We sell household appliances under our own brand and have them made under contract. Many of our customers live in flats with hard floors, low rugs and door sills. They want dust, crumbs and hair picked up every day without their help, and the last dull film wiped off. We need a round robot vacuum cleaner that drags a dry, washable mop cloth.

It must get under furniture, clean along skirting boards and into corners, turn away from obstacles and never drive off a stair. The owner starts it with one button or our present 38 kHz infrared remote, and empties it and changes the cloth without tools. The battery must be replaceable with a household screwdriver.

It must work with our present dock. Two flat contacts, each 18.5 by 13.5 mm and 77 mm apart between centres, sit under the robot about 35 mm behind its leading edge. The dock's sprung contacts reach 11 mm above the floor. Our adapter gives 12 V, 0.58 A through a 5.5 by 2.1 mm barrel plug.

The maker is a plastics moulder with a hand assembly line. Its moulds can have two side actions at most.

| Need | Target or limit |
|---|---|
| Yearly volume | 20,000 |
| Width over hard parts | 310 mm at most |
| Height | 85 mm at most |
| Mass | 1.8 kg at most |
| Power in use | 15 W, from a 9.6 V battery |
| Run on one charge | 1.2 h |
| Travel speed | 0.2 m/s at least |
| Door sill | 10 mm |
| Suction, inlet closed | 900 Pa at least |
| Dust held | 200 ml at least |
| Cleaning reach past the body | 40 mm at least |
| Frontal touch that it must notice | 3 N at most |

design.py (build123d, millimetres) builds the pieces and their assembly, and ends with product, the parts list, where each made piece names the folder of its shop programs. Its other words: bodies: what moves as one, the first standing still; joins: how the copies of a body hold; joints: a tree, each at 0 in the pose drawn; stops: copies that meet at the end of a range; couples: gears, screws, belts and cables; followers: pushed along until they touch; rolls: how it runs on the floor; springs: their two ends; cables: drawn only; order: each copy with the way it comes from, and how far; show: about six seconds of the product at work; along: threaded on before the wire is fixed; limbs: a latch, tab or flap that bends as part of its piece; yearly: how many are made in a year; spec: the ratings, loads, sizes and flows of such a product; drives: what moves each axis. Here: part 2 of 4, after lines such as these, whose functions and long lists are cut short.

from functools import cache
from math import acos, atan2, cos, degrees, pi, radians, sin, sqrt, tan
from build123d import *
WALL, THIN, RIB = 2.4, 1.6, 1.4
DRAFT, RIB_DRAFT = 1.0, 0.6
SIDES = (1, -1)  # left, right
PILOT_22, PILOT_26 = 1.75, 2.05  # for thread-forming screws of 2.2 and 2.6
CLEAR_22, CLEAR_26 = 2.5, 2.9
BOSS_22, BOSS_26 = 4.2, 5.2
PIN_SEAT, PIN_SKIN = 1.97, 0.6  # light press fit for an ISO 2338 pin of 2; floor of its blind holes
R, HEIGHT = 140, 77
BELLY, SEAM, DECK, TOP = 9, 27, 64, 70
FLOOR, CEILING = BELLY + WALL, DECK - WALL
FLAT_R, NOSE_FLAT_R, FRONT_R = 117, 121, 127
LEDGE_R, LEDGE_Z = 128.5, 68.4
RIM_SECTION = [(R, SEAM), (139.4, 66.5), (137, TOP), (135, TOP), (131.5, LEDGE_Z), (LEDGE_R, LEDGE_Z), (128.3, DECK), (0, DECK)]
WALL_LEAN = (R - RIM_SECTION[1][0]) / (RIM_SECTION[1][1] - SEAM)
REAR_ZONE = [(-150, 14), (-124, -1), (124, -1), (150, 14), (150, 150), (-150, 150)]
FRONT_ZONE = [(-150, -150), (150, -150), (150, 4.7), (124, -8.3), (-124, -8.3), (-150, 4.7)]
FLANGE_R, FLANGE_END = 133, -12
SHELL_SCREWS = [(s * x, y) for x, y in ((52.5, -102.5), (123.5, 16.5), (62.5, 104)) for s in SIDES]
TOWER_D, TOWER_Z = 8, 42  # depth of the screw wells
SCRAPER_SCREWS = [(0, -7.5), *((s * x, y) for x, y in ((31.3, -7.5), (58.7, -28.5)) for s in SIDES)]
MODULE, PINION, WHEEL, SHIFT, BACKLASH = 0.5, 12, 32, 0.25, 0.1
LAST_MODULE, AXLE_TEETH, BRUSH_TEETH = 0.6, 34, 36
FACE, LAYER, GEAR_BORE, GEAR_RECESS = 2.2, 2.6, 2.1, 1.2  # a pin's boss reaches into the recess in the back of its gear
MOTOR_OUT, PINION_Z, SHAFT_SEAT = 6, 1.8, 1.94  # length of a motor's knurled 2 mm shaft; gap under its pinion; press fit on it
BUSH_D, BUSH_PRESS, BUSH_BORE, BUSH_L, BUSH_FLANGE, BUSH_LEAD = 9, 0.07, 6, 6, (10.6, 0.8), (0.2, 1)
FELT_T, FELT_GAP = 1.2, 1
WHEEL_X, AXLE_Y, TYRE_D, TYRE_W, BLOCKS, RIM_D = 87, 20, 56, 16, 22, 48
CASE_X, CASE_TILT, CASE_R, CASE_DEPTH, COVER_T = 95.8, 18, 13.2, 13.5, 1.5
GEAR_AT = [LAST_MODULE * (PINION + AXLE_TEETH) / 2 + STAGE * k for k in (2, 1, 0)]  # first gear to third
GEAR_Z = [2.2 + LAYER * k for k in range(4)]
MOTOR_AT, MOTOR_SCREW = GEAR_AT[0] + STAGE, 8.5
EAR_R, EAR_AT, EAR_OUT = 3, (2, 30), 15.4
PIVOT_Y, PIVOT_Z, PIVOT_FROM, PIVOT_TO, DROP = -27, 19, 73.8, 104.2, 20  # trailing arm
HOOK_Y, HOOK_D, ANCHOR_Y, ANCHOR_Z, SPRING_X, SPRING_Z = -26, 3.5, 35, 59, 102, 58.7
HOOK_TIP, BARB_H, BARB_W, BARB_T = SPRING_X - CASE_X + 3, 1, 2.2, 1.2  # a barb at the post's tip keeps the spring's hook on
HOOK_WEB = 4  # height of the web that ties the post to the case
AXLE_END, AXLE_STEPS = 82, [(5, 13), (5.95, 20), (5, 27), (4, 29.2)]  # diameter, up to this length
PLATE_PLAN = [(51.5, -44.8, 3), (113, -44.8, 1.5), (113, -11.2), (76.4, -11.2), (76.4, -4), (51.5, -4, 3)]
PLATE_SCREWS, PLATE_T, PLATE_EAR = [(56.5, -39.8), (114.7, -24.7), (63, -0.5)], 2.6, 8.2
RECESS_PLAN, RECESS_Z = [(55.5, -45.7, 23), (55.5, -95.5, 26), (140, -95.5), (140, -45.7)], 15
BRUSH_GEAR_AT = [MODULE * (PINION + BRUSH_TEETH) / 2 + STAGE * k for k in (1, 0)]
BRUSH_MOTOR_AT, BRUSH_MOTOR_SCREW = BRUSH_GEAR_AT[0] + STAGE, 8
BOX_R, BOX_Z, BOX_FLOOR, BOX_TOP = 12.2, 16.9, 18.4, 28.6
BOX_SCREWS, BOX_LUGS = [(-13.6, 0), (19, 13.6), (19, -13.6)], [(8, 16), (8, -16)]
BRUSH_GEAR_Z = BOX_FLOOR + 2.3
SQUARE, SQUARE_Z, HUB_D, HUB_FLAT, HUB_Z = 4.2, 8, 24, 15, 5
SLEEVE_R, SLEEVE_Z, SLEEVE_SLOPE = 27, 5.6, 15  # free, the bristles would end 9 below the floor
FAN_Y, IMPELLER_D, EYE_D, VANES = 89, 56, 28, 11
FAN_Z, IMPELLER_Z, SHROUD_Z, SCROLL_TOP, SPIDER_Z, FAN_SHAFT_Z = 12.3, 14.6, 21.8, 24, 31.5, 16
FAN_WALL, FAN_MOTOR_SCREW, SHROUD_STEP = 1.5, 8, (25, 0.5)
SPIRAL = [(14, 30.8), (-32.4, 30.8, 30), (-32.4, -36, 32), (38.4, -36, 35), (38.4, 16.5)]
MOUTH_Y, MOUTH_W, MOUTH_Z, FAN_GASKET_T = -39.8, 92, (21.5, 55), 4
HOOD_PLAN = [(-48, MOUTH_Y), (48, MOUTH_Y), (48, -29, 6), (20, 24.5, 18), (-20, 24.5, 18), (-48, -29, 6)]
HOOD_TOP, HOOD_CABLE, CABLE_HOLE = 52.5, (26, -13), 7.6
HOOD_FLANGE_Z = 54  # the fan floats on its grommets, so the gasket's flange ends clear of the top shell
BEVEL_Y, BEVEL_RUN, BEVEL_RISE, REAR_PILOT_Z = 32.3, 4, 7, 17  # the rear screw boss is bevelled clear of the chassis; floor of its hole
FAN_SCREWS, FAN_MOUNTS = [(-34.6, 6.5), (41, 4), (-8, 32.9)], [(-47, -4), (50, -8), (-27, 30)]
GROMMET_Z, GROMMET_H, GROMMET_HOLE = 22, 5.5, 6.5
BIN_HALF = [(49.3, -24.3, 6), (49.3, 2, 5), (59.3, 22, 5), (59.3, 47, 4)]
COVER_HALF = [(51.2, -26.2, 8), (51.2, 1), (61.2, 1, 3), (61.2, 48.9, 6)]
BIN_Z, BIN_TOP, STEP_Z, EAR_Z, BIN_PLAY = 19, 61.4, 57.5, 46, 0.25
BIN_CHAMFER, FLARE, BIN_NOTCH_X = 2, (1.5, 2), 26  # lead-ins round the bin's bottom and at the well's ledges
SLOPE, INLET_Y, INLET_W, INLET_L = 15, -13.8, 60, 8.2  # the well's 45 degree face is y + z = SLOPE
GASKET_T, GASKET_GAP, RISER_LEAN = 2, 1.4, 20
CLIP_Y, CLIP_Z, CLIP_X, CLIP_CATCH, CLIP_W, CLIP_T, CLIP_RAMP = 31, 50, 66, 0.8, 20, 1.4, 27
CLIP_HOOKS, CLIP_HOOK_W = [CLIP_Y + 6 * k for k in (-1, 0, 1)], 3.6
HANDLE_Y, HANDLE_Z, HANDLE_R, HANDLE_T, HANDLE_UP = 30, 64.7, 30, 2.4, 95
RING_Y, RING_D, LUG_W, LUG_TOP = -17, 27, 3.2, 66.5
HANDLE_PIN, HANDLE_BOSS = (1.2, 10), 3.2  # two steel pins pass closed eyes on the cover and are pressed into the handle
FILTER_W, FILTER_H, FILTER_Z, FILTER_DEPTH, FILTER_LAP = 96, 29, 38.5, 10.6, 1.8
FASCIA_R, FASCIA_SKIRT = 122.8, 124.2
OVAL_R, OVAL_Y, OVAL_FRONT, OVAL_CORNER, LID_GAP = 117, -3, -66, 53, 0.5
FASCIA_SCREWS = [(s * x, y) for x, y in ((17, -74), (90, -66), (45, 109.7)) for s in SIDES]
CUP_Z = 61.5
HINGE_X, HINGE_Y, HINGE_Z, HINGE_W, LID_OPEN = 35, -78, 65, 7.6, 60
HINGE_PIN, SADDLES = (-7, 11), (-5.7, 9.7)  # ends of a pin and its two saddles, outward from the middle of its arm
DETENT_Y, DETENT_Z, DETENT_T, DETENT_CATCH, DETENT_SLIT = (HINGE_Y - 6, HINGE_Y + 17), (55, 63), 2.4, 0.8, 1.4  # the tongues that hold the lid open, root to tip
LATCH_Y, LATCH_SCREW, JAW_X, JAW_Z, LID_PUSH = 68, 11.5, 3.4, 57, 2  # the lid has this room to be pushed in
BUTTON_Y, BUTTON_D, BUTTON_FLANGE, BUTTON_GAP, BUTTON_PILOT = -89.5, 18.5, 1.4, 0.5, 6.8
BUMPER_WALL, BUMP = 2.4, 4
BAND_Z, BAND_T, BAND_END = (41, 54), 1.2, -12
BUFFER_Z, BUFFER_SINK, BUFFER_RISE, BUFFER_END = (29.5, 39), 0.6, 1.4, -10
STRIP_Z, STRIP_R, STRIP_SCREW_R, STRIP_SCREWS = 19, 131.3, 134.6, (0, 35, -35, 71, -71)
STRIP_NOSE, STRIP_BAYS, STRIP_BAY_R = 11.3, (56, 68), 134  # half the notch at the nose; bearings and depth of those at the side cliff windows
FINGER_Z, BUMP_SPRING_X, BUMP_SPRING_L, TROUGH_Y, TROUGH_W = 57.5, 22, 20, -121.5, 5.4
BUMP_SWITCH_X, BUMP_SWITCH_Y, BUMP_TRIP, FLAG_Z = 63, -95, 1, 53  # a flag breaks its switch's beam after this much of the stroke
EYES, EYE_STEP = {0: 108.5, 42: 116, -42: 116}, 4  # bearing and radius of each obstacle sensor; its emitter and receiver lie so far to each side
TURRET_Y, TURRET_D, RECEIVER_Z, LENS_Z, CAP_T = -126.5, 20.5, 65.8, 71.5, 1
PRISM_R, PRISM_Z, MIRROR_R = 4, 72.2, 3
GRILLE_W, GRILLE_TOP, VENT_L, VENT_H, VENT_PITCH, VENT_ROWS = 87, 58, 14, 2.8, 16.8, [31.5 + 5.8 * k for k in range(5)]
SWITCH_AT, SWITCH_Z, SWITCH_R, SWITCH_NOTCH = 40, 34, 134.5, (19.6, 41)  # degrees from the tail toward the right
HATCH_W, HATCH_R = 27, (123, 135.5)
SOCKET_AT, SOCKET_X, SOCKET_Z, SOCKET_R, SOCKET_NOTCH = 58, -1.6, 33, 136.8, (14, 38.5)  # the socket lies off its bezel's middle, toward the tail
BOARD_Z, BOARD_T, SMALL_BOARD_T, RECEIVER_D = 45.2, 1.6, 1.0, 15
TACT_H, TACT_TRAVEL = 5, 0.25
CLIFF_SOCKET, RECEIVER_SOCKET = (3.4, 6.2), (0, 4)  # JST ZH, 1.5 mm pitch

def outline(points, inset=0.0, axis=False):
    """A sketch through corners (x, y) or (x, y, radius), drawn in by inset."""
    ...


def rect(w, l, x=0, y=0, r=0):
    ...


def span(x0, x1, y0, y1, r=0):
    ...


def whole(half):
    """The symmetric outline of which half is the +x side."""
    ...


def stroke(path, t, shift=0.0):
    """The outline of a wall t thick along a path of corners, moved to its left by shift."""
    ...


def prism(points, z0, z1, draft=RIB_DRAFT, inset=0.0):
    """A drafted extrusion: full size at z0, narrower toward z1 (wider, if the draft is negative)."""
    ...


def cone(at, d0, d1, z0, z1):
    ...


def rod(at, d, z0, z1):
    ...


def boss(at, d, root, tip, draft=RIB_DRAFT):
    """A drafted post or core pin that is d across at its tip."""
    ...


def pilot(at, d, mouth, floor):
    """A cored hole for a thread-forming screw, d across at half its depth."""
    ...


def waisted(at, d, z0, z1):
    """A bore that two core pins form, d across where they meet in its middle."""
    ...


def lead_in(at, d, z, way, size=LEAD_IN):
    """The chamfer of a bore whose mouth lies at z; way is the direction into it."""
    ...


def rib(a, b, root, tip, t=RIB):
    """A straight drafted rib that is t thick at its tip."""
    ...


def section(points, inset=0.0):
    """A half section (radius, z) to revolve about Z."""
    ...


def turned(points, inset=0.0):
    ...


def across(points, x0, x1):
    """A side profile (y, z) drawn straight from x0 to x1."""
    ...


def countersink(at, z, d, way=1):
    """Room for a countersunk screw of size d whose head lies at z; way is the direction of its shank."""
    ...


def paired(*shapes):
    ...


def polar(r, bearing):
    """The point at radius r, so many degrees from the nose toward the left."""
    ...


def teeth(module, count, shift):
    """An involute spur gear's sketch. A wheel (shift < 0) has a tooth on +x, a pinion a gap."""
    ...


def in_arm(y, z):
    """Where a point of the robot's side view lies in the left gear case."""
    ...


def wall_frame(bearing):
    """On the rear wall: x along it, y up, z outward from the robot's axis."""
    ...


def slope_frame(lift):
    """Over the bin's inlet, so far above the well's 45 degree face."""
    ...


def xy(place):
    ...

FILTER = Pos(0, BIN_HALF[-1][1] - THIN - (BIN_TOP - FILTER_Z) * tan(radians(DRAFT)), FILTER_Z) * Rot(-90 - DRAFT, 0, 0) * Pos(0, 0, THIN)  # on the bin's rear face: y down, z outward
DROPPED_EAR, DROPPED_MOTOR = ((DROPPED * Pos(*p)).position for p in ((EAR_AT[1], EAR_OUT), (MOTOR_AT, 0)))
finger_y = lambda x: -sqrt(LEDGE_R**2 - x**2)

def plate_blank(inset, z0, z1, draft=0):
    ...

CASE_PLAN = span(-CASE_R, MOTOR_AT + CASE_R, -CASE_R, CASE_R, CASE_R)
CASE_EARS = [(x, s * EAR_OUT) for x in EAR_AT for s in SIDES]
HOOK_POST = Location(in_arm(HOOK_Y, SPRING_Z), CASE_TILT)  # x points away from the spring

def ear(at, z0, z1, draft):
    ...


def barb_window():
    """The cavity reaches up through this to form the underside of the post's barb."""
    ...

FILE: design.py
def make_left_gear_case():
    pivot, hook = in_arm(PIVOT_Y, PIVOT_Z), xy(HOOK_POST)
    with BuildPart() as case:
        add([prism(CASE_PLAN, 0, THIN, 0), prism(CASE_PLAN, THIN, CASE_DEPTH)])
        add([ear(p, z0, z1, draft) for p in CASE_EARS for z0, z1, draft in ((0, THIN, 0), (THIN, CASE_DEPTH, RIB_DRAFT))])
        # Leg down to the pivot tube, and the post for the spring's hook
        add(prism([(pivot[0] - 10, 10), (pivot[0] + 11, 10), (pivot[0] + 4.6, pivot[1] + 4.6, 4), (pivot[0] - 4.6, pivot[1] + 4.6, 4)], 0, THIN, 0))
        add([boss(pivot, 6.4, 0, PIVOT_FROM - CASE_X), boss(pivot, 6.6, THIN, PIVOT_TO - CASE_X)])
        add([rib((pivot[0] + s * 1.5, pivot[1] - 1.5), (pivot[0] + s * 6, 12), 1, 7.5, 1.6) for s in SIDES])
        add([prism(stroke([hook, (MOTOR_AT, 0)], 4.8), 0, THIN, 0), rod(hook, 4.81, 0, THIN), boss(hook, HOOK_D, THIN, HOOK_TIP), rib(hook, (MOTOR_AT, 0), 1, HOOK_WEB)])
        add(HOOK_POST * prism(span(0, HOOK_D / 2 + BARB_H, -BARB_W / 2, BARB_W / 2, 0.5), HOOK_TIP - BARB_T, HOOK_TIP))
        add([prism(CASE_PLAN, CASE_DEPTH + 0.01, THIN, RIB_DRAFT, 1.5), barb_window()], mode=Mode.SUBTRACT)
        add([boss((0, 0), BUSH_D + 3, 1, BUSH_L - BUSH_FLANGE[1]), *(boss((x, 0), 4.1, 1, z + GEAR_RECESS - 0.2) for x, z in zip(GEAR_AT, GEAR_Z))])
        holes = [rod((0, 0), BUSH_D, -1, 8), rod((MOTOR_AT, 0), 6.3, -1, 3), waisted(pivot, 3.08, PIVOT_FROM - CASE_X - 0.1, PIVOT_TO - CASE_X + 0.1)]
        holes += [rod((x, 0), PIN_SEAT, PIN_SKIN, 3.6).fuse(boss((x, 0), PIN_SEAT, 9, 3.6)) for x in GEAR_AT] + [rod((MOTOR_AT, s * MOTOR_SCREW), 2.8, -1, 3) for s in SIDES]
        holes += [lead_in((0, 0), BUSH_D, BUSH_L - BUSH_FLANGE[1], -1), lead_in((MOTOR_AT, 0), 6.3, 0, 1), *(lead_in((x, 0), PIN_SEAT, z + GEAR_RECESS - 0.2, -1, 0.2) for x, z in zip(GEAR_AT, GEAR_Z))]
        add(holes + [pilot(p, PILOT_22, CASE_DEPTH + 0.1, THIN) for p in CASE_EARS], mode=Mode.SUBTRACT)
    return case.part


def make_right_gear_case():
    with BuildPart() as case:
        add(make_left_gear_case().mirror(Plane.XZ))
    return case.part


def make_gear_cover():
    """z = 0 is the face on the case's rim."""
    with BuildPart() as cover:
        add([prism(CASE_PLAN, 0, COVER_T, 0), *(ear(p, 0, COVER_T, 0) for p in CASE_EARS)])
        tips = [z + FACE + LAYER + 0.5 - CASE_DEPTH for z in GEAR_Z[:2]]
        add([boss((x, 0), 4.1, 0, z) for x, z in zip(GEAR_AT, tips)])
        add([rib((x, s * 11.05), (x + 8, s * 11.05), 0, -1.5, 1) for x in (14, 36) for s in SIDES])  # locate it in the case, well clear of the axle's gear
        add([cone((0, 0), 8, 7, COVER_T, COVER_T + 0.4), *(cone((x, 0), 5, 4, COVER_T, COVER_T + 0.4) for x in GEAR_AT)])  # blind holes bear the pins' far ends and shut them in
        holes = [rod((0, 0), AXLE_STEPS[3][0] + 0.15, -1, 3), *(rod((x, 0), 2.08, -8, COVER_T + 0.4 - PIN_SKIN) for x in GEAR_AT)]
        add(holes + [lead_in((0, 0), AXLE_STEPS[3][0] + 0.15, 0, 1, 0.2), *(lead_in((x, 0), 2.08, z, 1) for x, z in zip(GEAR_AT, tips + [0]))], mode=Mode.SUBTRACT)
        add([countersink(p, COVER_T, 2.2, -1) for p in CASE_EARS], mode=Mode.SUBTRACT)
    return cover.part


def axle_profile():
    (d0, z0), (d1, z1), (d2, z2), (d3, z3) = AXLE_STEPS
    return [(0, 0), (d0 / 2 - 0.4, 0), (d0 / 2, 0.6), (d0 / 2, z0 - 0.2), (d1 / 2, z0 + 0.6), (d1 / 2, z1), (d2 / 2, z1), (d2 / 2, z2 - 0.3),
            (d2 / 2 - 0.15, z2), (d3 / 2, z2), (d3 / 2, z3 - 0.3), (d3 / 2 - 0.3, z3), (0, z3)]


def make_axle():
    """Knurled under the wheel and under the gear"""
    with BuildPart() as axle:
        revolve(section(axle_profile()), Axis.Z)
    return axle.part


RIM_W = TYRE_W - 1


def make_wheel():
    """z = 0 is the middle of the tread, +z outboard. It is pressed on until the axle meets the floor of its bore."""
    w, r, hub, bore = RIM_W / 2, RIM_D / 2, CASE_X - FELT_GAP - WHEEL_X, AXLE_STEPS[0][0] - 0.07
    with BuildPart() as wheel:
        revolve(section([(0, -w), (r - 0.1, -w), (r, 0), (r - 0.1, w), (r - 1.5, w), (r - 1.8, 1.8 - w), (0, 1.8 - w)]), Axis.Z)
        add(boss((0, 0), 9, 1 - w, hub))
        with PolarLocations(0, 6):
            add(rib((4, 0), (r - 1, 0), 1 - w, 3, 1.2))
        floor = AXLE_END - WHEEL_X
        add([rod((0, 0), bore, floor, floor + 5), boss((0, 0), bore, hub, floor + 5), lead_in((0, 0), bore + 0.1, hub, -1, 0.5)], mode=Mode.SUBTRACT)
    return wheel.part


def make_tyre():
    """Moulded over the wheel's rim."""
    w, r, bore = TYRE_W / 2, TYRE_D / 2, RIM_D / 2
    with BuildPart() as tyre:
        revolve(section([(bore - 0.1, -RIM_W / 2), (bore + 0.4, -w), (r - 0.9, -w, 1), (r, 0), (r - 0.9, w, 1), (bore + 0.4, w), (bore - 0.1, RIM_W / 2), (bore, 0)]), Axis.Z)
        gap = [(r - 1.7, -1.5), (r + 1, -2.1), (r + 1, 2.1), (r - 1.7, 1.5)]
        add([Rot(0, 0, 360 * (k + 0.25 + 0.25 * s) / BLOCKS + 90 + CASE_TILT) * prism(gap, 0, s * (w + 1), -DRAFT) for k in range(BLOCKS) for s in SIDES], mode=Mode.SUBTRACT)
    return tyre.part

def make_left_wheel_plate():
    top = BELLY + PLATE_T
    with BuildPart() as plate:
        add(plate_blank(0, BELLY, top))
        for x in (PIVOT_FROM - 1.8, PIVOT_TO + 1.8):  # lugs for the pivot pin, which the well's walls shut in
            lug = across([(PIVOT_Y - 6, top), (PIVOT_Y + 6, top), (PIVOT_Y + 3.3, PIVOT_Z + 3.8, 3), (PIVOT_Y - 3.3, PIVOT_Z + 3.8, 3)], x - 2, x + 2)
            add(lug & prism(rect(3, 20, x, PIVOT_Y), top, 30))
        add(rib((CASE_X + 2, DROPPED_EAR.Y), (CASE_X + 8, DROPPED_EAR.Y), top, DROPPED_EAR.Z - EAR_R + 0.02, 2.2))  # the arm's lower stop
        add(Pos(113, -24, BELLY) * Rot(0, 0, -47.6) * Rot(0, -6.3, 0) * prism(span(0, 30, -45, 0), -5, 0, 0), mode=Mode.SUBTRACT)  # ramp at the front corner
        front = PLATE_PLAN[0][1]
        add(across([(front - 1, BELLY - 1), (front + 5, BELLY - 1), (front - 1, BELLY + 2)], 73, 120), mode=Mode.SUBTRACT)  # and a facet behind the brush
        add([countersink(p, BELLY, 2.6) for p in PLATE_SCREWS], mode=Mode.SUBTRACT)
        add([rod(SCRAPER_SCREWS[3], CLEAR_26, 5, 15), Pos(0, PIVOT_Y, PIVOT_Z) * Rot(0, 90, 0) * rod((0, 0), 2.95, 60, 112)], mode=Mode.SUBTRACT)
    return plate.part


def make_right_wheel_plate():
    with BuildPart() as plate:
        add(make_left_wheel_plate().mirror(Plane.YZ))
    return plate.part


# ======== Side brushes

BOX_PLAN = span(-BOX_R, BRUSH_MOTOR_AT + BOX_R, -BOX_R, BOX_R, BOX_R)
BUSH_Z = BOX_FLOOR - BUSH_L


def make_brush_case():
    with BuildPart() as case:
        add([prism(BOX_PLAN, BOX_Z, BOX_TOP, DRAFT, -0.1), boss((0, 0), BUSH_D + 3, BOX_Z, BUSH_Z)])
        add([boss(p, 4.6, BOX_Z, BOX_TOP) for p in BOX_SCREWS])
        add(prism(BOX_PLAN, BOX_TOP + 0.01, BOX_FLOOR, RIB_DRAFT, 1.4), mode=Mode.SUBTRACT)
        seats = list(zip(BRUSH_GEAR_AT, (BRUSH_GEAR_Z + LAYER - 0.5, BRUSH_GEAR_Z - 0.5)))
        add([boss((x, 0), 4.1, BOX_FLOOR, z) for x, z in seats])
        holes = [rod((0, 0), BUSH_D, 10, 20), rod((0, 0), BUSH_FLANGE[0] + 0.2, BOX_FLOOR - BUSH_FLANGE[1], 20), *(rod((x, 0), PIN_SEAT, BOX_Z + PIN_SKIN, 25) for x in BRUSH_GEAR_AT)]
        holes += [lead_in((0, 0), BUSH_D, BOX_FLOOR - BUSH_FLANGE[1], -1), *(lead_in((x, 0), PIN_SEAT, z, -1, 0.2) for x, z in seats)]
        add(holes + [pilot(p, PILOT_22, BOX_TOP + 0.1, BOX_FLOOR + 0.5) for p in BOX_SCREWS], mode=Mode.SUBTRACT)
    return case.part


def make_brush_cover():
    """Carries the motor, and the whole drive by its two lugs; z = 0 is the face on the case's rim"""
    with BuildPart() as cover:
        add([prism(BOX_PLAN, 0, COVER_T, 0), *(rod(p, 5.6, 0, COVER_T) for p in BOX_SCREWS)])
        add([prism(rect(6.4, 12, x, y * 0.83, 3.2), 0, COVER_T, 0) for x, y in BOX_LUGS])
        journal = BRUSH_GEAR_Z + FACE + 0.3 - BOX_TOP
        tips = [(x, BRUSH_GEAR_Z + k * LAYER + FACE - GEAR_RECESS + 0.2 - BOX_TOP) for x, k in zip(BRUSH_GEAR_AT, (2, 1))]
        add([boss((0, 0), 6.8, 0, journal), *(boss((x, 0), 4.1, 0, z) for x, z in tips)])
        add([rib((x, s * 10.15), (x + 8, s * 10.15), 0, -1.5, 1) for x in (2, 20) for s in SIDES])  # locate it in the case
        holes = [rod((0, 0), 4.15, -8, 3), rod((BRUSH_MOTOR_AT, 0), 6.3, -1, 3), *(rod((x, 0), 2.08, -8, COVER_T - PIN_SKIN) for x in BRUSH_GEAR_AT)]
        holes += [lead_in((0, 0), 4.15, journal, 1, 0.6), lead_in((BRUSH_MOTOR_AT, 0), 6.3, COVER_T, -1), *(lead_in((x, 0), 2.08, z, 1) for x, z in tips)]
        holes += [rod((BRUSH_MOTOR_AT, s * BRUSH_MOTOR_SCREW), 2.3, -1, 3) for s in SIDES]
        add(holes + [rod(p, CLEAR_22, -1, 3) for p in BOX_SCREWS + BOX_LUGS], mode=Mode.SUBTRACT)
    return cover.part


def make_brush_spindle():
    """Output gear, journals and the square that drives the brush."""
    with BuildPart() as spindle:
        extrude(teeth(MODULE, BRUSH_TEETH, -SHIFT).moved(Location((0, 0, BRUSH_GEAR_Z), 180 / BRUSH_TEETH)), FACE)
        add([rod((0, 0), 8, BOX_FLOOR + 0.1, BRUSH_GEAR_Z), cone((0, 0), BUSH_BORE - 0.06, BUSH_BORE - 0.19, BRUSH_GEAR_Z, BUSH_Z - FELT_GAP + 0.1)])
        add([prism(rect(SQUARE, SQUARE, r=0.6), BUSH_Z, SQUARE_Z), boss((0, 0), 3.85, BRUSH_GEAR_Z + FACE, BOX_TOP + 1, 0.5)])
        add([rod((0, 0), PILOT_22, SQUARE_Z, SQUARE_Z + 9.5), rod((0, 0), PILOT_22, SQUARE_Z + 11.5, BOX_TOP + 1)], mode=Mode.SUBTRACT)
    return spindle.part


TUFT_ROOT = (20, 32, 3.6, 1.5)  # from and to which radius, width, thickness of the bound end
sleeve_z = lambda r: SLEEVE_Z + (SLEEVE_R - r) * tan(radians(SLEEVE_SLOPE))


def along_sleeve(points, r0, r1):
    """An upright section (y, z) drawn down the sleeve's slope."""
    return Solid.extrude(Pos(r0, 0, sleeve_z(r0)) * Plane.YZ.location * outline(points), (r1 - r0, 0, sleeve_z(r1) - sleeve_z(r0)))


def tuft_root():
    return along_sleeve(rect(*TUFT_ROOT[2:]), *TUFT_ROOT[:2])


def make_brush_hub():
    rim, r, waist = RECESS_Z - 0.6, HUB_D / 2, sleeve_z(HUB_D / 2)
    with BuildPart() as hub:
        revolve(section([(0, HUB_Z), (r - 0.1, HUB_Z, r - 0.1 - HUB_FLAT / 2), (r, waist), (r - 0.1, rim), (0, rim)]), Axis.Z)
        with PolarLocations(0, 3):
            add(along_sleeve([(-2.7, 0), (-2.5, -1.9, 0.6), (2.5, -1.9, 0.6), (2.7, 0), (2.5, 1.9, 0.6), (-2.5, 1.9, 0.6)], r - 3, SLEEVE_R))
        revolve(section([(4.3, HUB_Z + 2), (r - 1.9, HUB_Z + 2, 2.6), (r - 1.6, rim + 1), (0, rim + 1), (0, BUSH_Z - FELT_GAP), (4.2, BUSH_Z - FELT_GAP)]), Axis.Z, mode=Mode.SUBTRACT)
        add([prism(rect(SQUARE + 0.1, SQUARE + 0.1, r=0.5), BUSH_Z, SQUARE_Z), rod((0, 0), CLEAR_22, 0, 10), prism(rect(5.2, 5.2, r=0.8), 4, SQUARE_Z - 1.1, DRAFT)], mode=Mode.SUBTRACT)
        with PolarLocations(0, 3):
            add(tuft_root(), mode=Mode.SUBTRACT)
    return hub.part


# ======== Fan

def scroll_bevel():
    top = FAN_Z + BEVEL_RISE
    return across([(BEVEL_Y, FAN_Z), (60, FAN_Z), (60, top), (BEVEL_Y + BEVEL_RUN, top)], -60, 60)


def make_scroll():
    floor = FAN_Z + FAN_WALL
    with BuildPart() as scroll:
        add(prism(stroke(SPIRAL, FAN_WALL + 0.7)[:len(SPIRAL)], FAN_Z, floor, 3))
        add([prism(stroke(SPIRAL, FAN_WALL + 0.2), floor, SCROLL_TOP, DRAFT), *(boss(p, 4.6, FAN_Z, SCROLL_TOP, DRAFT) for p in FAN_SCREWS)])
        add(scroll_bevel(), mode=Mode.SUBTRACT)
        add([pilot(p, PILOT_22, SCROLL_TOP + 0.1, z) for p, z in zip(FAN_SCREWS, (floor, floor, REAR_PILOT_Z))], mode=Mode.SUBTRACT)
    return scroll.part


def spider_room(grow):
    return turned([(0, SCROLL_TOP - 5), (EYE_D / 2 + 1.7 + grow, SCROLL_TOP - 5), (EYE_D / 2 + 1.6 + grow, SCROLL_TOP + FAN_WALL), (12.3 + grow, SPIDER_Z + grow), (0, SPIDER_Z + grow)])


def make_scroll_cover():
    top = SCROLL_TOP + FAN_WALL
    with BuildPart() as cover:
        add(prism([(-51, MOUTH_Y), (51, MOUTH_Y), (51, -22, 3), (57, -14, 5), (57, -2, 5), (45, 8, 3), (40.5, 22, 2), (15, 33, 3), (-8, 37, 3), (-33, 37, 6), (-36, 16, 3), (-54, 2, 6), (-54, -12, 5), (-51, -22, 3)], SCROLL_TOP, top, 0))
        add(prism(span(-51, 51, MOUTH_Y, MOUTH_Y + 1.4), SCROLL_TOP, MOUTH_Z[0], 0))  # sill for the gasket
        # Four legs hold the motor over the eye
        leg = Rot(0, 0, -90) * across([(10, top - 0.5), (21, top - 0.5), (15.5, SPIDER_Z + FAN_WALL), (10, SPIDER_Z + FAN_WALL)], -2, 2) & prism(rect(50, 2), top - 1, 40)
        with PolarLocations(0, 4, 45):
            add(leg)
        add(rod((0, 0), 24.4, SPIDER_Z, SPIDER_Z + FAN_WALL))
        holes = [spider_room(0), rod((0, 0), 8.1, 30, 35), *(rod((s * FAN_MOTOR_SCREW, 0), 2.8, 30, 35) for s in SIDES)]
        add(holes + [rod(p, CLEAR_22, 20, 30) for p in FAN_SCREWS] + [rod(p, GROMMET_HOLE, 20, 30) for p in FAN_MOUNTS], mode=Mode.SUBTRACT)
    return cover.part


def hood_body(inset):
    root = SCROLL_TOP + FAN_WALL
    return prism(HOOD_PLAN, root - inset, HOOD_TOP - inset, RIB_DRAFT, inset).fuse(boss((0, 0), 34 - 2 * inset, 45, 60 - inset, DRAFT))


def hood_mouth():
    return prism(span(-MOUTH_W / 2, MOUTH_W / 2, MOUTH_Y - 3, MOUTH_Y + 4), SCROLL_TOP, HOOD_TOP - FAN_WALL - 0.2)


def make_fan_hood():
    root = SCROLL_TOP + FAN_WALL
    with BuildPart() as hood:
        add([hood_body(0), prism(span(-51, 51, MOUTH_Y, MOUTH_Y + 2), root, HOOD_FLANGE_Z)])
        add([prism(stroke([(x * 1.06, y * 1.06), (x * 0.6, y * 0.6)], 6), root, root + FAN_WALL, 0) for x, y in FAN_SCREWS])
        add([hood_body(FAN_WALL), hood_mouth(), rod(HOOD_CABLE, CABLE_HOLE, 45, 56), *(rod(p, CLEAR_22, 20, 30) for p in FAN_SCREWS)], mode=Mode.SUBTRACT)
    return hood.part


def make_impeller():
    r, plate = IMPELLER_D / 2, IMPELLER_Z + 1.2
    with BuildPart() as impeller:
        revolve(section([(0, IMPELLER_Z), (r, IMPELLER_Z), (r, plate), (2.8, plate, 1.5), (2.5, SHROUD_Z + 2), (0, SHROUD_Z + 2)]), Axis.Z)
        with PolarLocations(0, VANES):
            add(prism(stroke([(13.5, 0), (20.5, -3, 20), (25, -11)], 1.3), plate, SHROUD_Z, DRAFT))  # swept back from an anticlockwise turn
        add(turned(span(SHROUD_STEP[0], r, SHROUD_Z - SHROUD_STEP[1], SHROUD_Z + 1)), mode=Mode.SUBTRACT)  # centres the shroud for welding
        add([rod((0, 0), SHAFT_SEAT, FAN_SHAFT_Z, SHROUD_Z + 3), lead_in((0, 0), SHAFT_SEAT, SHROUD_Z + 2, -1)], mode=Mode.SUBTRACT)  # pressed on until the knurled shaft meets the floor
    return impeller.part


def make_impeller_shroud():
    eye, (step, drop) = EYE_D / 2, SHROUD_STEP
    with BuildPart() as shroud:
        revolve(section([(eye, 0, 1.2), (step + 0.05, 0), (step + 0.05, -drop), (IMPELLER_D / 2, -drop), (IMPELLER_D / 2, 1.2), (eye + 1.1, 1.2), (eye + 1.05, 3.2), (eye - 0.05, 3.2)]), Axis.Z)
    return shroud.part


# ======== Top shell, fascia and lid

def oval(inset=0.0):
    """The lid's opening: a half circle at the rear, two corner arcs and a flat arc at the front."""
    side, deep = OVAL_R - OVAL_CORNER, OVAL_Y - OVAL_FRONT
    big = (side**2 + deep**2 - OVAL_CORNER**2) / (2 * (deep - OVAL_CORNER))
    a = atan2(side, big - deep)
    corner = lambda s, t: Vector(s * (side + (OVAL_CORNER - inset) * sin(t)), OVAL_Y - (OVAL_CORNER - inset) * cos(t))
    arcs = [(corner(1, pi / 2), Vector(0, OVAL_Y + OVAL_R - inset), corner(-1, pi / 2)), (corner(-1, pi / 2), corner(-1, 1), corner(-1, a)),
            (corner(-1, a), Vector(0, OVAL_FRONT + inset), corner(1, a)), (corner(1, a), corner(1, 1), corner(1, pi / 2))]
    return Wire([Edge.make_three_point_arc(*arc) for arc in arcs])


def oval_block(z0, inset0, z1, inset1):
    return Solid.make_loft([oval(inset0).moved(Pos(0, 0, z0)), oval(inset1).moved(Pos(0, 0, z1))], ruled=True)


@cache
def rim(inset):
    """The skin of rear wall and bumper, drawn in by inset; it is then open below."""
    low = SEAM - 2 * inset
    return turned([(0, low), (R + (SEAM - low) * WALL_LEAN, low), *RIM_SECTION[1:]], inset)


def under_slope(lift):
    """All that lies below the well's 45 degree face, raised by lift."""
    return slope_frame(lift) * prism(rect(200, 120), -60, 0, 0)


def bin_form(inset, z0, z1, lift, chamfer=0):
    at = lambda z: inset + (BIN_TOP - z) * tan(radians(DRAFT))
    form = prism(whole(BIN_HALF), z1, z0 + chamfer, DRAFT, at(z1))
    if chamfer:
        form = form.fuse(prism(whole(BIN_HALF), z0 + chamfer, z0, 45, at(z0 + chamfer)))
    return form.cut(under_slope(lift))


EARS = span(-70.4, 70.4, 2, 43, 1.5)


def well_flare(z):
    """A chamfer on the edge of the well's ledge at z."""
    return prism(whole(BIN_HALF), z, z - FLARE[1] - 0.2, degrees(atan2(*FLARE)), (BIN_TOP - z) * tan(radians(DRAFT)) - BIN_PLAY - FLARE[0])


@cache
def deck_pockets(grow):
    """Bin well, its step and ears, and the cups for the fascia's bosses, grown by a wall or part of one."""
    top = DECK + 1 if not grow else DECK - 0.5
    well = bin_form(-BIN_PLAY - grow, BIN_Z - grow, top, -grow)
    step = prism(whole(COVER_HALF), STEP_Z - grow, top, -DRAFT, -0.6 - grow)
    ears = prism(EARS, EAR_Z - grow, top, -DRAFT, -grow)
    return [well, step, ears, *(boss(p, BOSS_22 + 0.5 + 2 * THIN * grow / WALL, top, CUP_Z - THIN * grow / WALL) for p in FASCIA_SCREWS)]


def wall_notches():
    """For grille, switch and socket."""
    notch = lambda w, top: prism(span(-w / 2, w / 2, 131, 160), top, SEAM - 2, -RIB_DRAFT)
    return [prism(span(-GRILLE_W / 2, GRILLE_W / 2, 129.5, 160), GRILLE_TOP, SEAM - 2, -RIB_DRAFT),
            Rot(0, 0, SWITCH_AT) * notch(*SWITCH_NOTCH), Rot(0, 0, SOCKET_AT) * notch(*SOCKET_NOTCH)]


def fan_window():
    return prism(span(-52, 52, 47, 56), STEP_Z - WALL, BIN_Z - 4, -1.2)


def spring_peg(root, way):
    """A pointed blade that enters the end of the left bumper spring, from y = root."""
    edge = [(root - way, 1.7), (root + 1.5 * way, 1.7), (root + 4 * way, 0.4)]
    return across([(y, FINGER_Z + z) for y, z in edge] + [(y, FINGER_Z - z) for y, z in edge[::-1]], BUMP_SPRING_X - 0.65, BUMP_SPRING_X + 0.65)


SPRING_SEAT = finger_y(BUMP_SPRING_X) + BUMP_SPRING_L


def spring_troughs():
    return paired(prism(span(BUMP_SPRING_X - TROUGH_W / 2, BUMP_SPRING_X + TROUGH_W / 2, -135, SPRING_SEAT), FINGER_Z - TROUGH_W / 2, DECK + 1, -RIB_DRAFT))


def peg_windows():
    """The core reaches up through these to form the underside of the troughs' pegs."""
    return paired(prism(span(BUMP_SPRING_X - 1.8, BUMP_SPRING_X + 1.8, SPRING_SEAT - 5, SPRING_SEAT), FINGER_Z, 50, -RIB_DRAFT))


SLOT_X = HINGE_X + HINGE_W / 2 + 0.4  # outer side of a hinge arm's slot


def detent_windows():
    return paired(prism(span(SLOT_X - DETENT_SLIT, SLOT_X + DETENT_T + DETENT_SLIT, DETENT_Y[0], DETENT_Y[1] + DETENT_SLIT), CEILING, 70, -RIB_DRAFT))


def make_top_shell():
    with BuildPart() as shell:
        # Rear wall with its rim and end returns, and the deck
        add(rim(0) & prism(REAR_ZONE, SEAM, 75))
        add([rim(WALL) & prism(REAR_ZONE, SEAM - 2, 75, RIB_DRAFT, WALL), boss((0, 0), 2 * FRONT_R + 0.4, SEAM - 1, CEILING)], mode=Mode.SUBTRACT)
        add([rod((0, 0), 2 * FRONT_R + 0.6, CEILING, DECK), *deck_pockets(WALL)])
        # On the deck: the rib under the fascia's edge, hinge saddles, the pilot of the button's spring
        top = [oval_block(DECK, -1.7, TOP - WALL, -1.6).cut(oval_block(DECK - 1, 0.1, TOP, -0.3)), boss((0, BUTTON_Y), BUTTON_PILOT, DECK, DECK + 1.2)]
        top += paired(*(rib((HINGE_X + x - 1.2, HINGE_Y + t * 1.75), (HINGE_X + x + 1.2, HINGE_Y + t * 1.75), DECK, HINGE_Z + 1, 1.3) for x in SADDLES for t in SIDES))
        top += paired(*(rib((x, HINGE_Y - 2.4), (x, HINGE_Y + 2.4), DECK, HINGE_Z + 1, 1.3) for x in (HINGE_X + HINGE_PIN[0] - 0.8, HINGE_X + HINGE_PIN[1] + 0.8)))  # shut the pins in
        # Under it: screw bosses, and a trough for each bumper spring, with a floor in front and a peg at the back
        under = [boss(p, BOSS_26, CEILING, TOWER_Z + THIN) for p in SHELL_SCREWS]
        half = TROUGH_W / 2 + 1.2
        under += paired(prism(span(BUMP_SPRING_X - half, BUMP_SPRING_X + half, TROUGH_Y, SPRING_SEAT + 1.3), FINGER_Z - half, CEILING, -RIB_DRAFT))
        add(top + under)
        add([*deck_pockets(0), well_flare(STEP_Z), well_flare(EAR_Z) & prism(EARS, EAR_Z + 1, EAR_Z - 4)], mode=Mode.SUBTRACT)
        cuts = [*wall_notches(), fan_window(), prism(rect(INLET_W, INLET_L, 0, INLET_Y, 1), 15, 40, 0), rod((0, BUTTON_Y), 4.3, 55, 66), *spring_troughs(), *peg_windows(), *detent_windows()]
        cuts += paired(prism(span(2 * HINGE_X - SLOT_X, SLOT_X, HINGE_Y - 3.6, -43.5), 60, 70, -RIB_DRAFT), prism(span(BUMP_SWITCH_X - 1.5, BUMP_SWITCH_X + 1.5, -135, finger_y(BUMP_SWITCH_X) + BUMP + 0.8), 61, 65, 0))
        cuts += [prism(rect(15, 7, 0, LATCH_Y, 1), 60, 66, 0), prism(span(-4, 4, -135, -115.8, 1), 60, 66, 0)]  # latch; the receiver's plug
        cuts += [rod(p, CLEAR_22, 55, 66) for p in FASCIA_SCREWS + [(s * LATCH_SCREW, LATCH_Y) for s in SIDES]]
        add(cuts + [rod(p, PILOT_26, 40, CEILING) for p in SHELL_SCREWS], mode=Mode.SUBTRACT)
        add(paired(spring_peg(SPRING_SEAT, -1)))
        # Beside each slot a deep tongue, whose barb clicks under the arm of the open lid: 45 degrees to hold it, 27 to let it rise
        (root, tip), (low, high), out, barb = DETENT_Y, DETENT_Z, SLOT_X + DETENT_T, HINGE_X + HINGE_W / 2 - DETENT_CATCH
        tongue = [prism(span(SLOT_X, out, root - 9, tip), CEILING, z) for z in (low, high)] + [rib((SLOT_X - 7, root - 1), (out + 7, root - 1), CEILING, low, 1.8)]
        reach = SLOT_X + 0.1 - barb
        ramps = [(barb, CEILING), (barb, CEILING - 0.3), (barb + reach, CEILING - 0.3 - reach / tan(radians(27))), (barb + reach, CEILING + reach)]
        add(paired(*tongue, Plane.XZ.location * prism(ramps, 0.1 - tip, 2.6 - tip, 0)))
    return shell.part


def fascia_body(inset):
    low = DECK - 2 * inset
    disc = turned([(0, low), (FASCIA_R + (FASCIA_SKIRT - FASCIA_R) * (TOP - low) / (TOP - DECK), low), (FASCIA_R, TOP), (0, TOP)], inset)
    notch = prism(span(-12.5, 12.5, -150, TURRET_Y + BUMP + TURRET_D / 2 + 0.6, 12), DECK - 3, TOP + 1, -3, -inset)
    return disc.cut(notch)


def make_fascia():
    with BuildPart() as fascia:
        add(fascia_body(0))
        add(fascia_body(WALL), mode=Mode.SUBTRACT)
        add([boss(p, BOSS_22, TOP - WALL, CUP_Z) for p in FASCIA_SCREWS])
        add(paired(*(rib((HINGE_X + x, HINGE_Y - 2), (HINGE_X + x, HINGE_Y + 2), TOP - WALL, HINGE_Z + 1.1) for x in SADDLES)))  # keep the hinge pins down
        add([oval_block(TOP - WALL - 0.01, 0.1, TOP + 0.01, -0.3), rod((0, BUTTON_Y), BUTTON_D + 0.4, 60, 72)], mode=Mode.SUBTRACT)
        add([rod(p, PILOT_22, 60, TOP - 1.4) for p in FASCIA_SCREWS], mode=Mode.SUBTRACT)
    return fascia.part


HINGE_FOOT = (22, 33)  # behind the pin


def make_lid():
    under = TOP - WALL
    with BuildPart() as lid:
        add(oval_block(under, LID_GAP, TOP, LID_GAP + 0.05))
        edge = oval_block(under, LID_GAP, DECK + LID_PUSH, LID_GAP + 0.1).cut(oval_block(under + 0.01, LID_GAP + 1.5, DECK, LID_GAP + 1.35))
        add(edge.cut(prism(span(-150, 150, -150, -20), 60, 72, 0)))
        add(boss((0, LATCH_Y), 5.4, under, DECK + LID_PUSH))
        add([rib((s * HINGE_X + t * (HINGE_W / 2 + 0.7), HINGE_Y + HINGE_FOOT[0]), (s * HINGE_X + t * (HINGE_W / 2 + 0.7), HINGE_Y + HINGE_FOOT[1]), under, under - 1.5, 1.2)
             for s in SIDES for t in SIDES])  # locate the hinge arms
        add(rod((0, LATCH_Y), 3.06, DECK, TOP - 1.5), mode=Mode.SUBTRACT)
    return lid.part


def make_hinge_arm():
    """A gooseneck: x to the rear, y up, z along the pin. Its first leg lies against the fascia when the lid is open."""
    eye, lid = TOP - WALL - HINGE_Z - 0.03, TOP - WALL - HINGE_Z
    leg = lambda along, side: tuple(Vector(along, side * eye).rotate(Axis.Z, -LID_OPEN))[:2]
    profile = [(*leg(-eye, 1), eye), (*leg(-eye, -1), eye), (*leg(19, -1), 3), (21.5, -16, 5), (HINGE_FOOT[1], lid), (HINGE_FOOT[0], lid), (18, -11.3, 3), (*leg(16, 1), 1)]
    with BuildPart() as arm:
        add([prism(profile, 0, s * HINGE_W / 2, 0.5) for s in SIDES])
        pockets = [(17.8, -14.4, 0.5), (20.6, -14.2, 1), (30.2, lid - 1.5, 0.6), (23.2, lid - 1.5, 0.6), (19.2, -12.6, 1)], stroke([leg(3.5, 0), leg(8.5, 0)], 2.2)
        add([prism(p, s * (HINGE_W / 2 + 0.1), s * 1, DRAFT) for p in pockets for s in SIDES], mode=Mode.SUBTRACT)
        Hole(PIN_SEAT / 2)
    return arm.part


def make_button():
    """It floats on its spring and rocks on its flange when pressed at one side. The switch ends its stroke, so every unit closes it."""
    r, under, tip = BUTTON_D / 2, TOP - WALL, BOARD_Z + BOARD_T + TACT_H + BUTTON_GAP
    with BuildPart() as button:
        revolve(section([(0, TOP + 0.2), (r, TOP + 0.2, 0.4), (r, under), (r + 1.2, under), (r + 1.2, under - BUTTON_FLANGE), (r - 1.4, under - BUTTON_FLANGE), (r - 1.5, under + 0.5),
                         (BUTTON_PILOT / 2, under + 0.5), (BUTTON_PILOT / 2 - 0.1, under - 0.2), (1.7, under - 0.2), (1.5, tip), (0, tip)]), Axis.Z)
    return button.part


# ======== Fittings of the rear wall

def make_grille():
    half = GRILLE_W / 2 - 0.15
    face = lambda w, top: wall_frame(0) * prism([(-w - 0.3, SEAM), (w + 0.3, SEAM), (w, top), (-w, top)], 120, 150, 0)
    with BuildPart() as grille:
        add((rim(0) - rim(WALL)) & face(half, GRILLE_TOP - 0.1))
        behind = turned([(135.8, SEAM), (137.4, SEAM), (136.95, GRILLE_TOP), (135.35, GRILLE_TOP)])
        neck = turned([(135.8, SEAM), (139, SEAM), (138.5, GRILLE_TOP), (135.35, GRILLE_TOP)])
        add([((behind & face(half + 3.5, GRILLE_TOP - 0.1)) - face(half - 1.6, 70)), ((neck & face(half, GRILLE_TOP - 0.1)) - face(half - 1.6, 70))])  # flanges behind the wall
        vents = [((k - (n - 1) / 2) * VENT_PITCH, z) for row, z in enumerate(VENT_ROWS) for n in [5 - row % 2] for k in range(n)]
        add([wall_frame(0) * prism(rect(VENT_L, VENT_H, x, z, VENT_H / 2), 125, 145, 0) for x, z in vents], mode=Mode.SUBTRACT)
    return grille.part


def make_switch_carrier():
    """In the wall's frame. Its foot is the small hatch in the underside, with a groove along it."""
    (r0, r1), (w, top) = HATCH_R, SWITCH_NOTCH
    foot = [(12.1, r0), (14.15, 127.2), (14.8, 127.2), (14.8, 128.5), (16.5, 132), (16.9, r1), (18.4, r1), (18.5, SWITCH_R - 0.7), (18.4, 131.6), (14, r0)]
    with BuildPart() as carrier:
        add(across(foot, -HATCH_W / 2, HATCH_W / 2))
        add(prism(whole([(13, 17.9), (13, 23.5), (16.5, 23.5), (16.5, top + 2, 1)]), SWITCH_R - 1.5, SWITCH_R, 0))
        add(prism(span(-w / 2 + 0.1, w / 2 - 0.1, SEAM, top - 0.1, 0.5), SWITCH_R, R - 0.6))
        add([prism(span(x - 0.8, x + 0.8, SEAM + 1, top + 1), SWITCH_R, 136.6, 0) for x in (-13, 13)])  # bear on the wall from inside
        add([prism(span(-w / 2 + 1.2, w / 2 - 1.2, SEAM + 1.1, top - 1.1), R, SWITCH_R), prism(rect(13.6, 8.6, 0, SWITCH_Z), 130, 136, 0)], mode=Mode.SUBTRACT)  # KCD11 cut-out
    return carrier.part


def make_socket_bezel():
    w, top = SOCKET_NOTCH
    with BuildPart() as bezel:
        add(prism(span(-10.5, 10.5, SOCKET_Z - 8, top + 2, 1), SOCKET_R, SOCKET_R - 1.4, 2))
        add([prism(span(-w / 2 + 0.1, w / 2 - 0.1, SEAM, top - 0.1, 0.5), SOCKET_R, SOCKET_R + 1.9, 0), prism(rect(11.8, 13.8, SOCKET_X, SOCKET_Z - 1, 1), SOCKET_R - 1.4, SOCKET_R - 3)])
        add([prism(rect(8.96, 10.96, SOCKET_X, SOCKET_Z - 1), 125, SOCKET_R, 0), rod((SOCKET_X, SOCKET_Z), 6.6, 130, 145)], mode=Mode.SUBTRACT)  # seat of a DC-005 socket
    return bezel.part


# ======== Bumper

def skin_layer(z0, z1, deep, high, bevel):
    """A ring on the bumper's face, from deep under it to high above it; its edges open outward by bevel a millimetre."""
    r = lambda z, off: R - (z - SEAM) * WALL_LEAN + off
    return turned([(r(z0, -deep), z0 + bevel * deep), (r(z0, high), z0 - bevel * high), (r(z1, high), z1 + bevel * high), (r(z1, -deep), z1 - bevel * deep)])


def band_form(grow, high):
    ends = across([(-150, 30), (-30, 30), (-30, BAND_Z[0] - grow - 0.6), (BAND_END + grow, BAND_Z[0] - grow - 0.6, 8), (BAND_END + grow, BAND_Z[1] + grow + 0.6, 3), (-30, BAND_Z[1] + grow + 0.6), (-30, 65), (-150, 65)], -150, 150)
    return skin_layer(BAND_Z[0] - grow, BAND_Z[1] + grow, BAND_T + grow / 4, high, 0.12) & ends


def buffer_ends(grow):
    half = (BUFFER_Z[1] - BUFFER_Z[0]) / 2 + 0.7 + grow
    return across(span(-160, BUFFER_END + grow, sum(BUFFER_Z) / 2 - half, sum(BUFFER_Z) / 2 + half, half), -150, 150)


def bumper_body(inset):
    return rim(inset) & prism(FRONT_ZONE, SEAM - 2 * inset, 75, RIB_DRAFT, inset)


def sensor_windows():
    """A pane for each emitter and each receiver; a screw boss parts the two at the nose, and a mullion those at the sides."""
    panes = [(s * 5.6, 6) for s in SIDES] + [(polar(R - WALL + 0.2, a)[0] + s * 3.8, 5.6) for a in EYES if a for s in SIDES]
    return [Plane.XZ.location * prism(rect(w, 8, x, BAND_Z[1] - 5.2, 2), 85, 150, 0) for x, w in panes]

def make_bumper():
    under = LEDGE_Z - BUMPER_WALL
    with BuildPart() as bumper:
        add(bumper_body(0))
        add([bumper_body(BUMPER_WALL), boss((0, 0), 2 * STRIP_R, SEAM - 1, under)], mode=Mode.SUBTRACT)
        # Inside: bosses for the strip, ribs that ride on the chassis flange, fingers for springs and switches
        inside = [Rot(0, 0, a) * prism(span(-1.9, 1.9, -145, 1.9 - STRIP_SCREW_R, 1.9), SEAM, 69, -RIB_DRAFT) for a in STRIP_SCREWS]
        inside += [Rot(0, 0, s * a) * rib((0, -131.55), (0, -138.5), 69, SEAM + 0.1, 0.9) for a in (17, 53, 80) for s in SIDES]  # the front pair takes a knock to the deck's edge
        inside += paired(*(prism(span(x - 0.7, x + 0.7, -140, finger_y(x) + 1), z, 69, -RIB_DRAFT) for x, z in ((BUMP_SPRING_X, FINGER_Z - 3), (BUMP_SWITCH_X, FLAG_Z))))
        add(inside[0].fuse(*inside[1:]) & rim(1.9).fuse(rod((0, 0), 2 * LEDGE_R + 6, 50, under + 0.5)))
        add(boss((0, 0), 2 * LEDGE_R, 72, FLAG_Z - 0.5), mode=Mode.SUBTRACT)
        flag = prism(span(BUMP_SWITCH_X - 0.65, BUMP_SWITCH_X + 0.65, finger_y(BUMP_SWITCH_X) - 1, BUMP_SWITCH_Y - BUMP_TRIP), FLAG_Z, FINGER_Z, -RIB_DRAFT)
        add(paired(spring_peg(finger_y(BUMP_SPRING_X), 1), flag))
        # The turret's foot
        add([cone((0, TURRET_Y), TURRET_D - 0.05, TURRET_D, RECEIVER_Z - 1.2, under), rod((0, TURRET_Y), TURRET_D, under, LEDGE_Z - 0.5), cone((0, TURRET_Y), TURRET_D, TURRET_D - 0.1, LEDGE_Z - 0.5, LENS_Z)])
        add([boss((0, TURRET_Y), TURRET_D - 3, LENS_Z + 1, RECEIVER_Z), prism(rect(7.6, 5.4, 0, TURRET_Y + RECEIVER_SOCKET[1], 1), 60, 70, 0)], mode=Mode.SUBTRACT)
        groove = skin_layer(BUFFER_Z[0] - 0.1, BUFFER_Z[1] + 0.1, BUFFER_SINK, 1, 0.12) & buffer_ends(0.1)
        add([band_form(0.2, 1), groove, *sensor_windows(), *(pilot(polar(STRIP_SCREW_R, a), PILOT_22, SEAM - 0.1, SEAM + 7) for a in STRIP_SCREWS)], mode=Mode.SUBTRACT)
    return bumper.part


def make_bumper_strip():
    lip = SEAM - WALL - 0.3
    with BuildPart() as strip:
        revolve(section([(STRIP_R, STRIP_Z - 0.6), (STRIP_R + 1.5, STRIP_Z - 0.6), (STRIP_R + 1.7, STRIP_Z), (139, STRIP_Z, 4), (R, SEAM), (R - 1.9, SEAM), (137.3, STRIP_Z + WALL, 2), (STRIP_R + 1.6, STRIP_Z + WALL),
                         (STRIP_R + 1.5, lip), (STRIP_R + 0.1, lip)]), Axis.Z)
        add(prism(FRONT_ZONE, SEAM, STRIP_Z - 1), mode=Mode.INTERSECT)
        add([cone(polar(STRIP_SCREW_R, a), 6.5, 6.9, SEAM, STRIP_Z + 0.5) for a in STRIP_SCREWS])
        # Lugs behind the chassis flange stop the bumper against its springs and guide it sideways
        add(paired(prism(span(FRONT_R + 0.3, 132.6, FLANGE_END - 0.05, FLANGE_END + 2.6), STRIP_Z, SEAM)))
        cuts = [boss(polar(STRIP_SCREW_R, a), 4.5, STRIP_Z - 1, SEAM - 3) for a in STRIP_SCREWS] + [rod(polar(STRIP_SCREW_R, a), CLEAR_22, 20, 30) for a in STRIP_SCREWS]
        # Its inner edge stands back at the cliff windows, at the nose between two ribs
        add(paired(across([(-133.4, STRIP_Z + 1), (-133.4, STRIP_Z - 0.6), (-137, STRIP_Z - 0.6), (-138.7, STRIP_Z + 3), (-137.5, STRIP_Z + 3)], STRIP_NOSE - 0.6, STRIP_NOSE + 0.6)))
        first, last = STRIP_BAYS
        bay = [polar(STRIP_R - 2, first - 2), polar(STRIP_BAY_R, first), polar(STRIP_BAY_R, (first + last) / 2), polar(STRIP_BAY_R, last), polar(STRIP_R - 2, last + 0.5)]
        nose = [(4.2, -133.6), (STRIP_NOSE, -133.2), (15, -128), (4.2, -128)]
        add(cuts + paired(*(prism(p, STRIP_Z - 1, 30, -DRAFT) for p in (nose, bay))), mode=Mode.SUBTRACT)
    return strip.part


def make_sensor_band():
    with BuildPart() as band:
        add(band_form(0, 0))
    return band.part


def make_buffer_strip():
    r = lambda z, off: R - (z - SEAM) * WALL_LEAN + off
    (z0, z1), deep = BUFFER_Z, 0.02 - BUFFER_SINK
    with BuildPart() as strip:
        revolve(section([(r(z0, deep), z0), (r(z0, BUFFER_RISE), z0, 1), (r(z1, BUFFER_RISE), z1, 1), (r(z1, deep), z1)]), Axis.Z)
        add(buffer_ends(0), mode=Mode.INTERSECT)
    return strip.part


def make_turret_lens():
    """Level light from all round enters the prism in its middle, and the face of the 45 degree hollow reflects it whole down onto the receiver."""
    r, top = TURRET_D / 2 - 0.05, HEIGHT - CAP_T
    with BuildPart() as lens:
        revolve(section([(r - 2.6, LENS_Z - 1.5), (r - 1.5, LENS_Z - 1.5), (r - 1.48, LENS_Z), (r, LENS_Z), (r - 0.05, top), (MIRROR_R, top), (0, top - MIRROR_R),
                         (0, PRISM_Z), (PRISM_R, PRISM_Z), (PRISM_R + 0.05, top - 1.2), (r - 2.7, top - 1.2)]), Axis.Z)
    return lens.part


def make_turret_cap():
    with BuildPart() as cap:
        revolve(section([(0, 0), (TURRET_D / 2, 0), (TURRET_D / 2, CAP_T, 0.4), (0, CAP_T)]), Axis.Z)
    return cap.part


# ======== Dust bin

BIN_WALL = THIN


FILTER_FOOT = FILTER_H / 2 + FILTER_LAP  # from the filter's middle to the edge of its flange


def filter_window():
    return prism(rect(FILTER_W - 2, FILTER_H - 2, r=1.5), -BIN_WALL, 0, 0).fuse(prism(rect(FILTER_W - 2, FILTER_H - 2, r=1.5), -0.6, 0, -45))


def filter_flange(play, top):
    """In the filter's frame: a wedge, since the grooves that it slides down have draft."""
    thick = lambda y: 1.6 + play + (FILTER_FOOT - y) * tan(radians(DRAFT + RIB_DRAFT))
    side = [(FILTER_FOOT, -BIN_WALL), (-top, -BIN_WALL), (-top, -BIN_WALL - thick(-top)), (FILTER_FOOT, -BIN_WALL - thick(FILTER_FOOT))]
    wide = lambda y: FILTER_W / 2 + FILTER_LAP + 3 * play + (FILTER_FOOT - y) * tan(radians(RIB_DRAFT))
    return across(side, -FILTER_W, FILTER_W) & prism(whole([(wide(y), y) for y in (FILTER_FOOT + 1, -top - 1)]), 0, -FILTER_DEPTH, 0)


def make_bin():
    back, sill = BIN_HALF[-1][1] - (BIN_TOP - BIN_Z) * tan(radians(DRAFT)), FILTER_Z - FILTER_FOOT
    with BuildPart() as box:
        add(bin_form(0, BIN_Z, BIN_TOP, GASKET_GAP, BIN_CHAMFER))
        add(paired(*(prism(span(BIN_HALF[-1][0] - 1.2, CLIP_X, y - 0.85, y + 0.85), BIN_TOP, CLIP_Z) for y in CLIP_HOOKS)))  # the clips hook under these
        add([bin_form(BIN_WALL, BIN_Z + BIN_WALL, BIN_TOP + 1, GASKET_GAP + BIN_WALL, BIN_CHAMFER - 0.6 * BIN_WALL), prism(rect(INLET_W, INLET_L, 0, INLET_Y, 1), 15, 40, 0), FILTER * filter_window()], mode=Mode.SUBTRACT)
        # Two grooved ribs hold the filter's flange to the wall
        ribs = prism(span(FILTER_W / 2 + 0.6, FILTER_W / 2 + FILTER_LAP + 1.8, back - BIN_WALL - 3.2, back), FILTER_Z + 8, BIN_Z + 1, -RIB_DRAFT)
        within = bin_form(BIN_WALL / 2, BIN_Z + 1, BIN_TOP, 0, BIN_CHAMFER - 0.5)
        add([part & within for part in paired(ribs, prism(rect(6.5, 7, BIN_NOTCH_X, back - 3.5), BIN_Z + 1, sill))])
        add([FILTER * filter_flange(0.05, 20), *paired(prism(rect(3.5, 10, BIN_NOTCH_X, back - 0.5), BIN_Z, BIN_Z + 1.6, DRAFT))], mode=Mode.SUBTRACT)
    return box.part


def clip_windows():
    return paired(*(prism(span(COVER_HALF[-1][0] + 0.4, CLIP_X + 1.25, y - CLIP_HOOK_W / 2 - 0.2, y + CLIP_HOOK_W / 2 + 0.2), CLIP_Z - 0.05, BIN_TOP + 3, -RIB_DRAFT) for y in CLIP_HOOKS))


LUG_X, LUG_BORE, HANDLE_SEAT = HANDLE_R + 0.2 + LUG_W, HANDLE_PIN[0] + 0.2, HANDLE_PIN[0] - 0.05  # an eye's outer face; a pin's running fit in it, and its press fit in the handle


def make_bin_cover():
    top, rest = BIN_TOP + BIN_WALL, HANDLE_Y + HANDLE_T / 2 + (LUG_TOP - HANDLE_Z) * tan(radians(HANDLE_UP - 90)) + RIB / 2 + 0.02
    barb, arm, ramp = CLIP_X - CLIP_CATCH, CLIP_X + 1.1, 2.8
    with BuildPart() as cover:
        add(prism(whole(COVER_HALF), BIN_TOP, top, 0))
        fillet(cover.faces().sort_by(Axis.Z)[-1].edges(), 1)
        add(prism(whole(COVER_HALF), BIN_TOP, STEP_Z + 0.5))
        add([prism(whole(COVER_HALF), BIN_TOP, STEP_Z, -RIB_DRAFT, 1.7), prism(whole(BIN_HALF), BIN_TOP, STEP_Z, -RIB_DRAFT, -0.2),
             *paired(prism(span(55, 65, CLIP_HOOKS[0] - 1.6, CLIP_HOOKS[-1] + 1.6), BIN_TOP, STEP_Z, -RIB_DRAFT))], mode=Mode.SUBTRACT)
        # Clips: three hooks with flat ramps under three slots, which also let the root bend
        end, clip = CLIP_Z - 0.6 - ramp, lambda x0: span(x0, arm + CLIP_T, CLIP_Y - CLIP_W / 2, CLIP_Y + CLIP_W / 2)
        hook = [(barb, CLIP_Z - 0.05), (barb, CLIP_Z - 0.6), (barb + ramp * tan(radians(CLIP_RAMP)), end), (arm + 0.5, end), (arm + 0.5, CLIP_Z - 0.05)]
        hooks = [Plane.XZ.location * prism(hook, -y - CLIP_HOOK_W / 2, -y + CLIP_HOOK_W / 2, 0) for y in CLIP_HOOKS]
        add(paired(prism(clip(60), BIN_TOP, top, 0), prism(clip(arm), BIN_TOP, end), *hooks))
        # Closed eyes for the handle, its stops (past upright, and folded), and a dish for the finger under its ring
        add(paired(across([(HANDLE_Y - 3.2, top), (HANDLE_Y + 3.2, top), (HANDLE_Y + 2.8, LUG_TOP, 2), (HANDLE_Y - 2.8, LUG_TOP, 2)], LUG_X - LUG_W, LUG_X)))
        add([*paired(rib((6, rest), (20, rest), top, LUG_TOP)), boss((0, HANDLE_Y - HANDLE_R - 2.2), 3, top, HANDLE_Z - HANDLE_T / 2), cone((0, HANDLE_Y + RING_Y), RING_D - 1.6, RING_D - 11, BIN_TOP, BIN_TOP - 3)])
        eye = Pos(0, HANDLE_Y, HANDLE_Z) * Rot(0, 90, 0) * rod((0, 0), LUG_BORE, HANDLE_R, LUG_X + 1).fuse(lead_in((0, 0), LUG_BORE, LUG_X, -1, 0.2))
        add([*clip_windows(), *paired(eye), cone((0, HANDLE_Y + RING_Y), RING_D - 2.6, RING_D - 12, top, top - 3)], mode=Mode.SUBTRACT)
    return cover.part


def make_bin_handle():
    """Folded forward; the origin is on its pivot."""
    with BuildPart() as handle:
        add(prism([(HANDLE_R, 0), (-HANDLE_R, 0), (-HANDLE_R, -HANDLE_R - 4, HANDLE_R), (HANDLE_R, -HANDLE_R - 4, HANDLE_R)], -HANDLE_T / 2, HANDLE_T / 2, 0))
        with Locations((0, RING_Y)):
            Hole(RING_D / 2)
        fillet([edge for edge in handle.edges().filter_by(Plane.XY) if edge.center().Y < -1], 0.8)
        Cylinder(HANDLE_T / 2 - 0.02, 2 * HANDLE_R, rotation=(0, 90, 0))
        floor = LUG_X - HANDLE_PIN[1]
        add(paired(Rot(0, 90, 0) * rod((0, 0), HANDLE_BOSS, floor - 1.2, HANDLE_R)))
        add(paired(Rot(0, 90, 0) * rod((0, 0), HANDLE_SEAT, floor, HANDLE_R + 1).fuse(lead_in((0, 0), HANDLE_SEAT, HANDLE_R, -1, 0.2))), mode=Mode.SUBTRACT)
    return handle.part


FLAP, FLAP_ROOT = rect(INLET_W + 6, 21, 0, -1.5, 2), -7  # it is glued on above its root; suction lifts the rest


def make_bin_flap():
    with BuildPart() as flap:
        extrude(outline(FLAP), 0.5)
    return flap.part
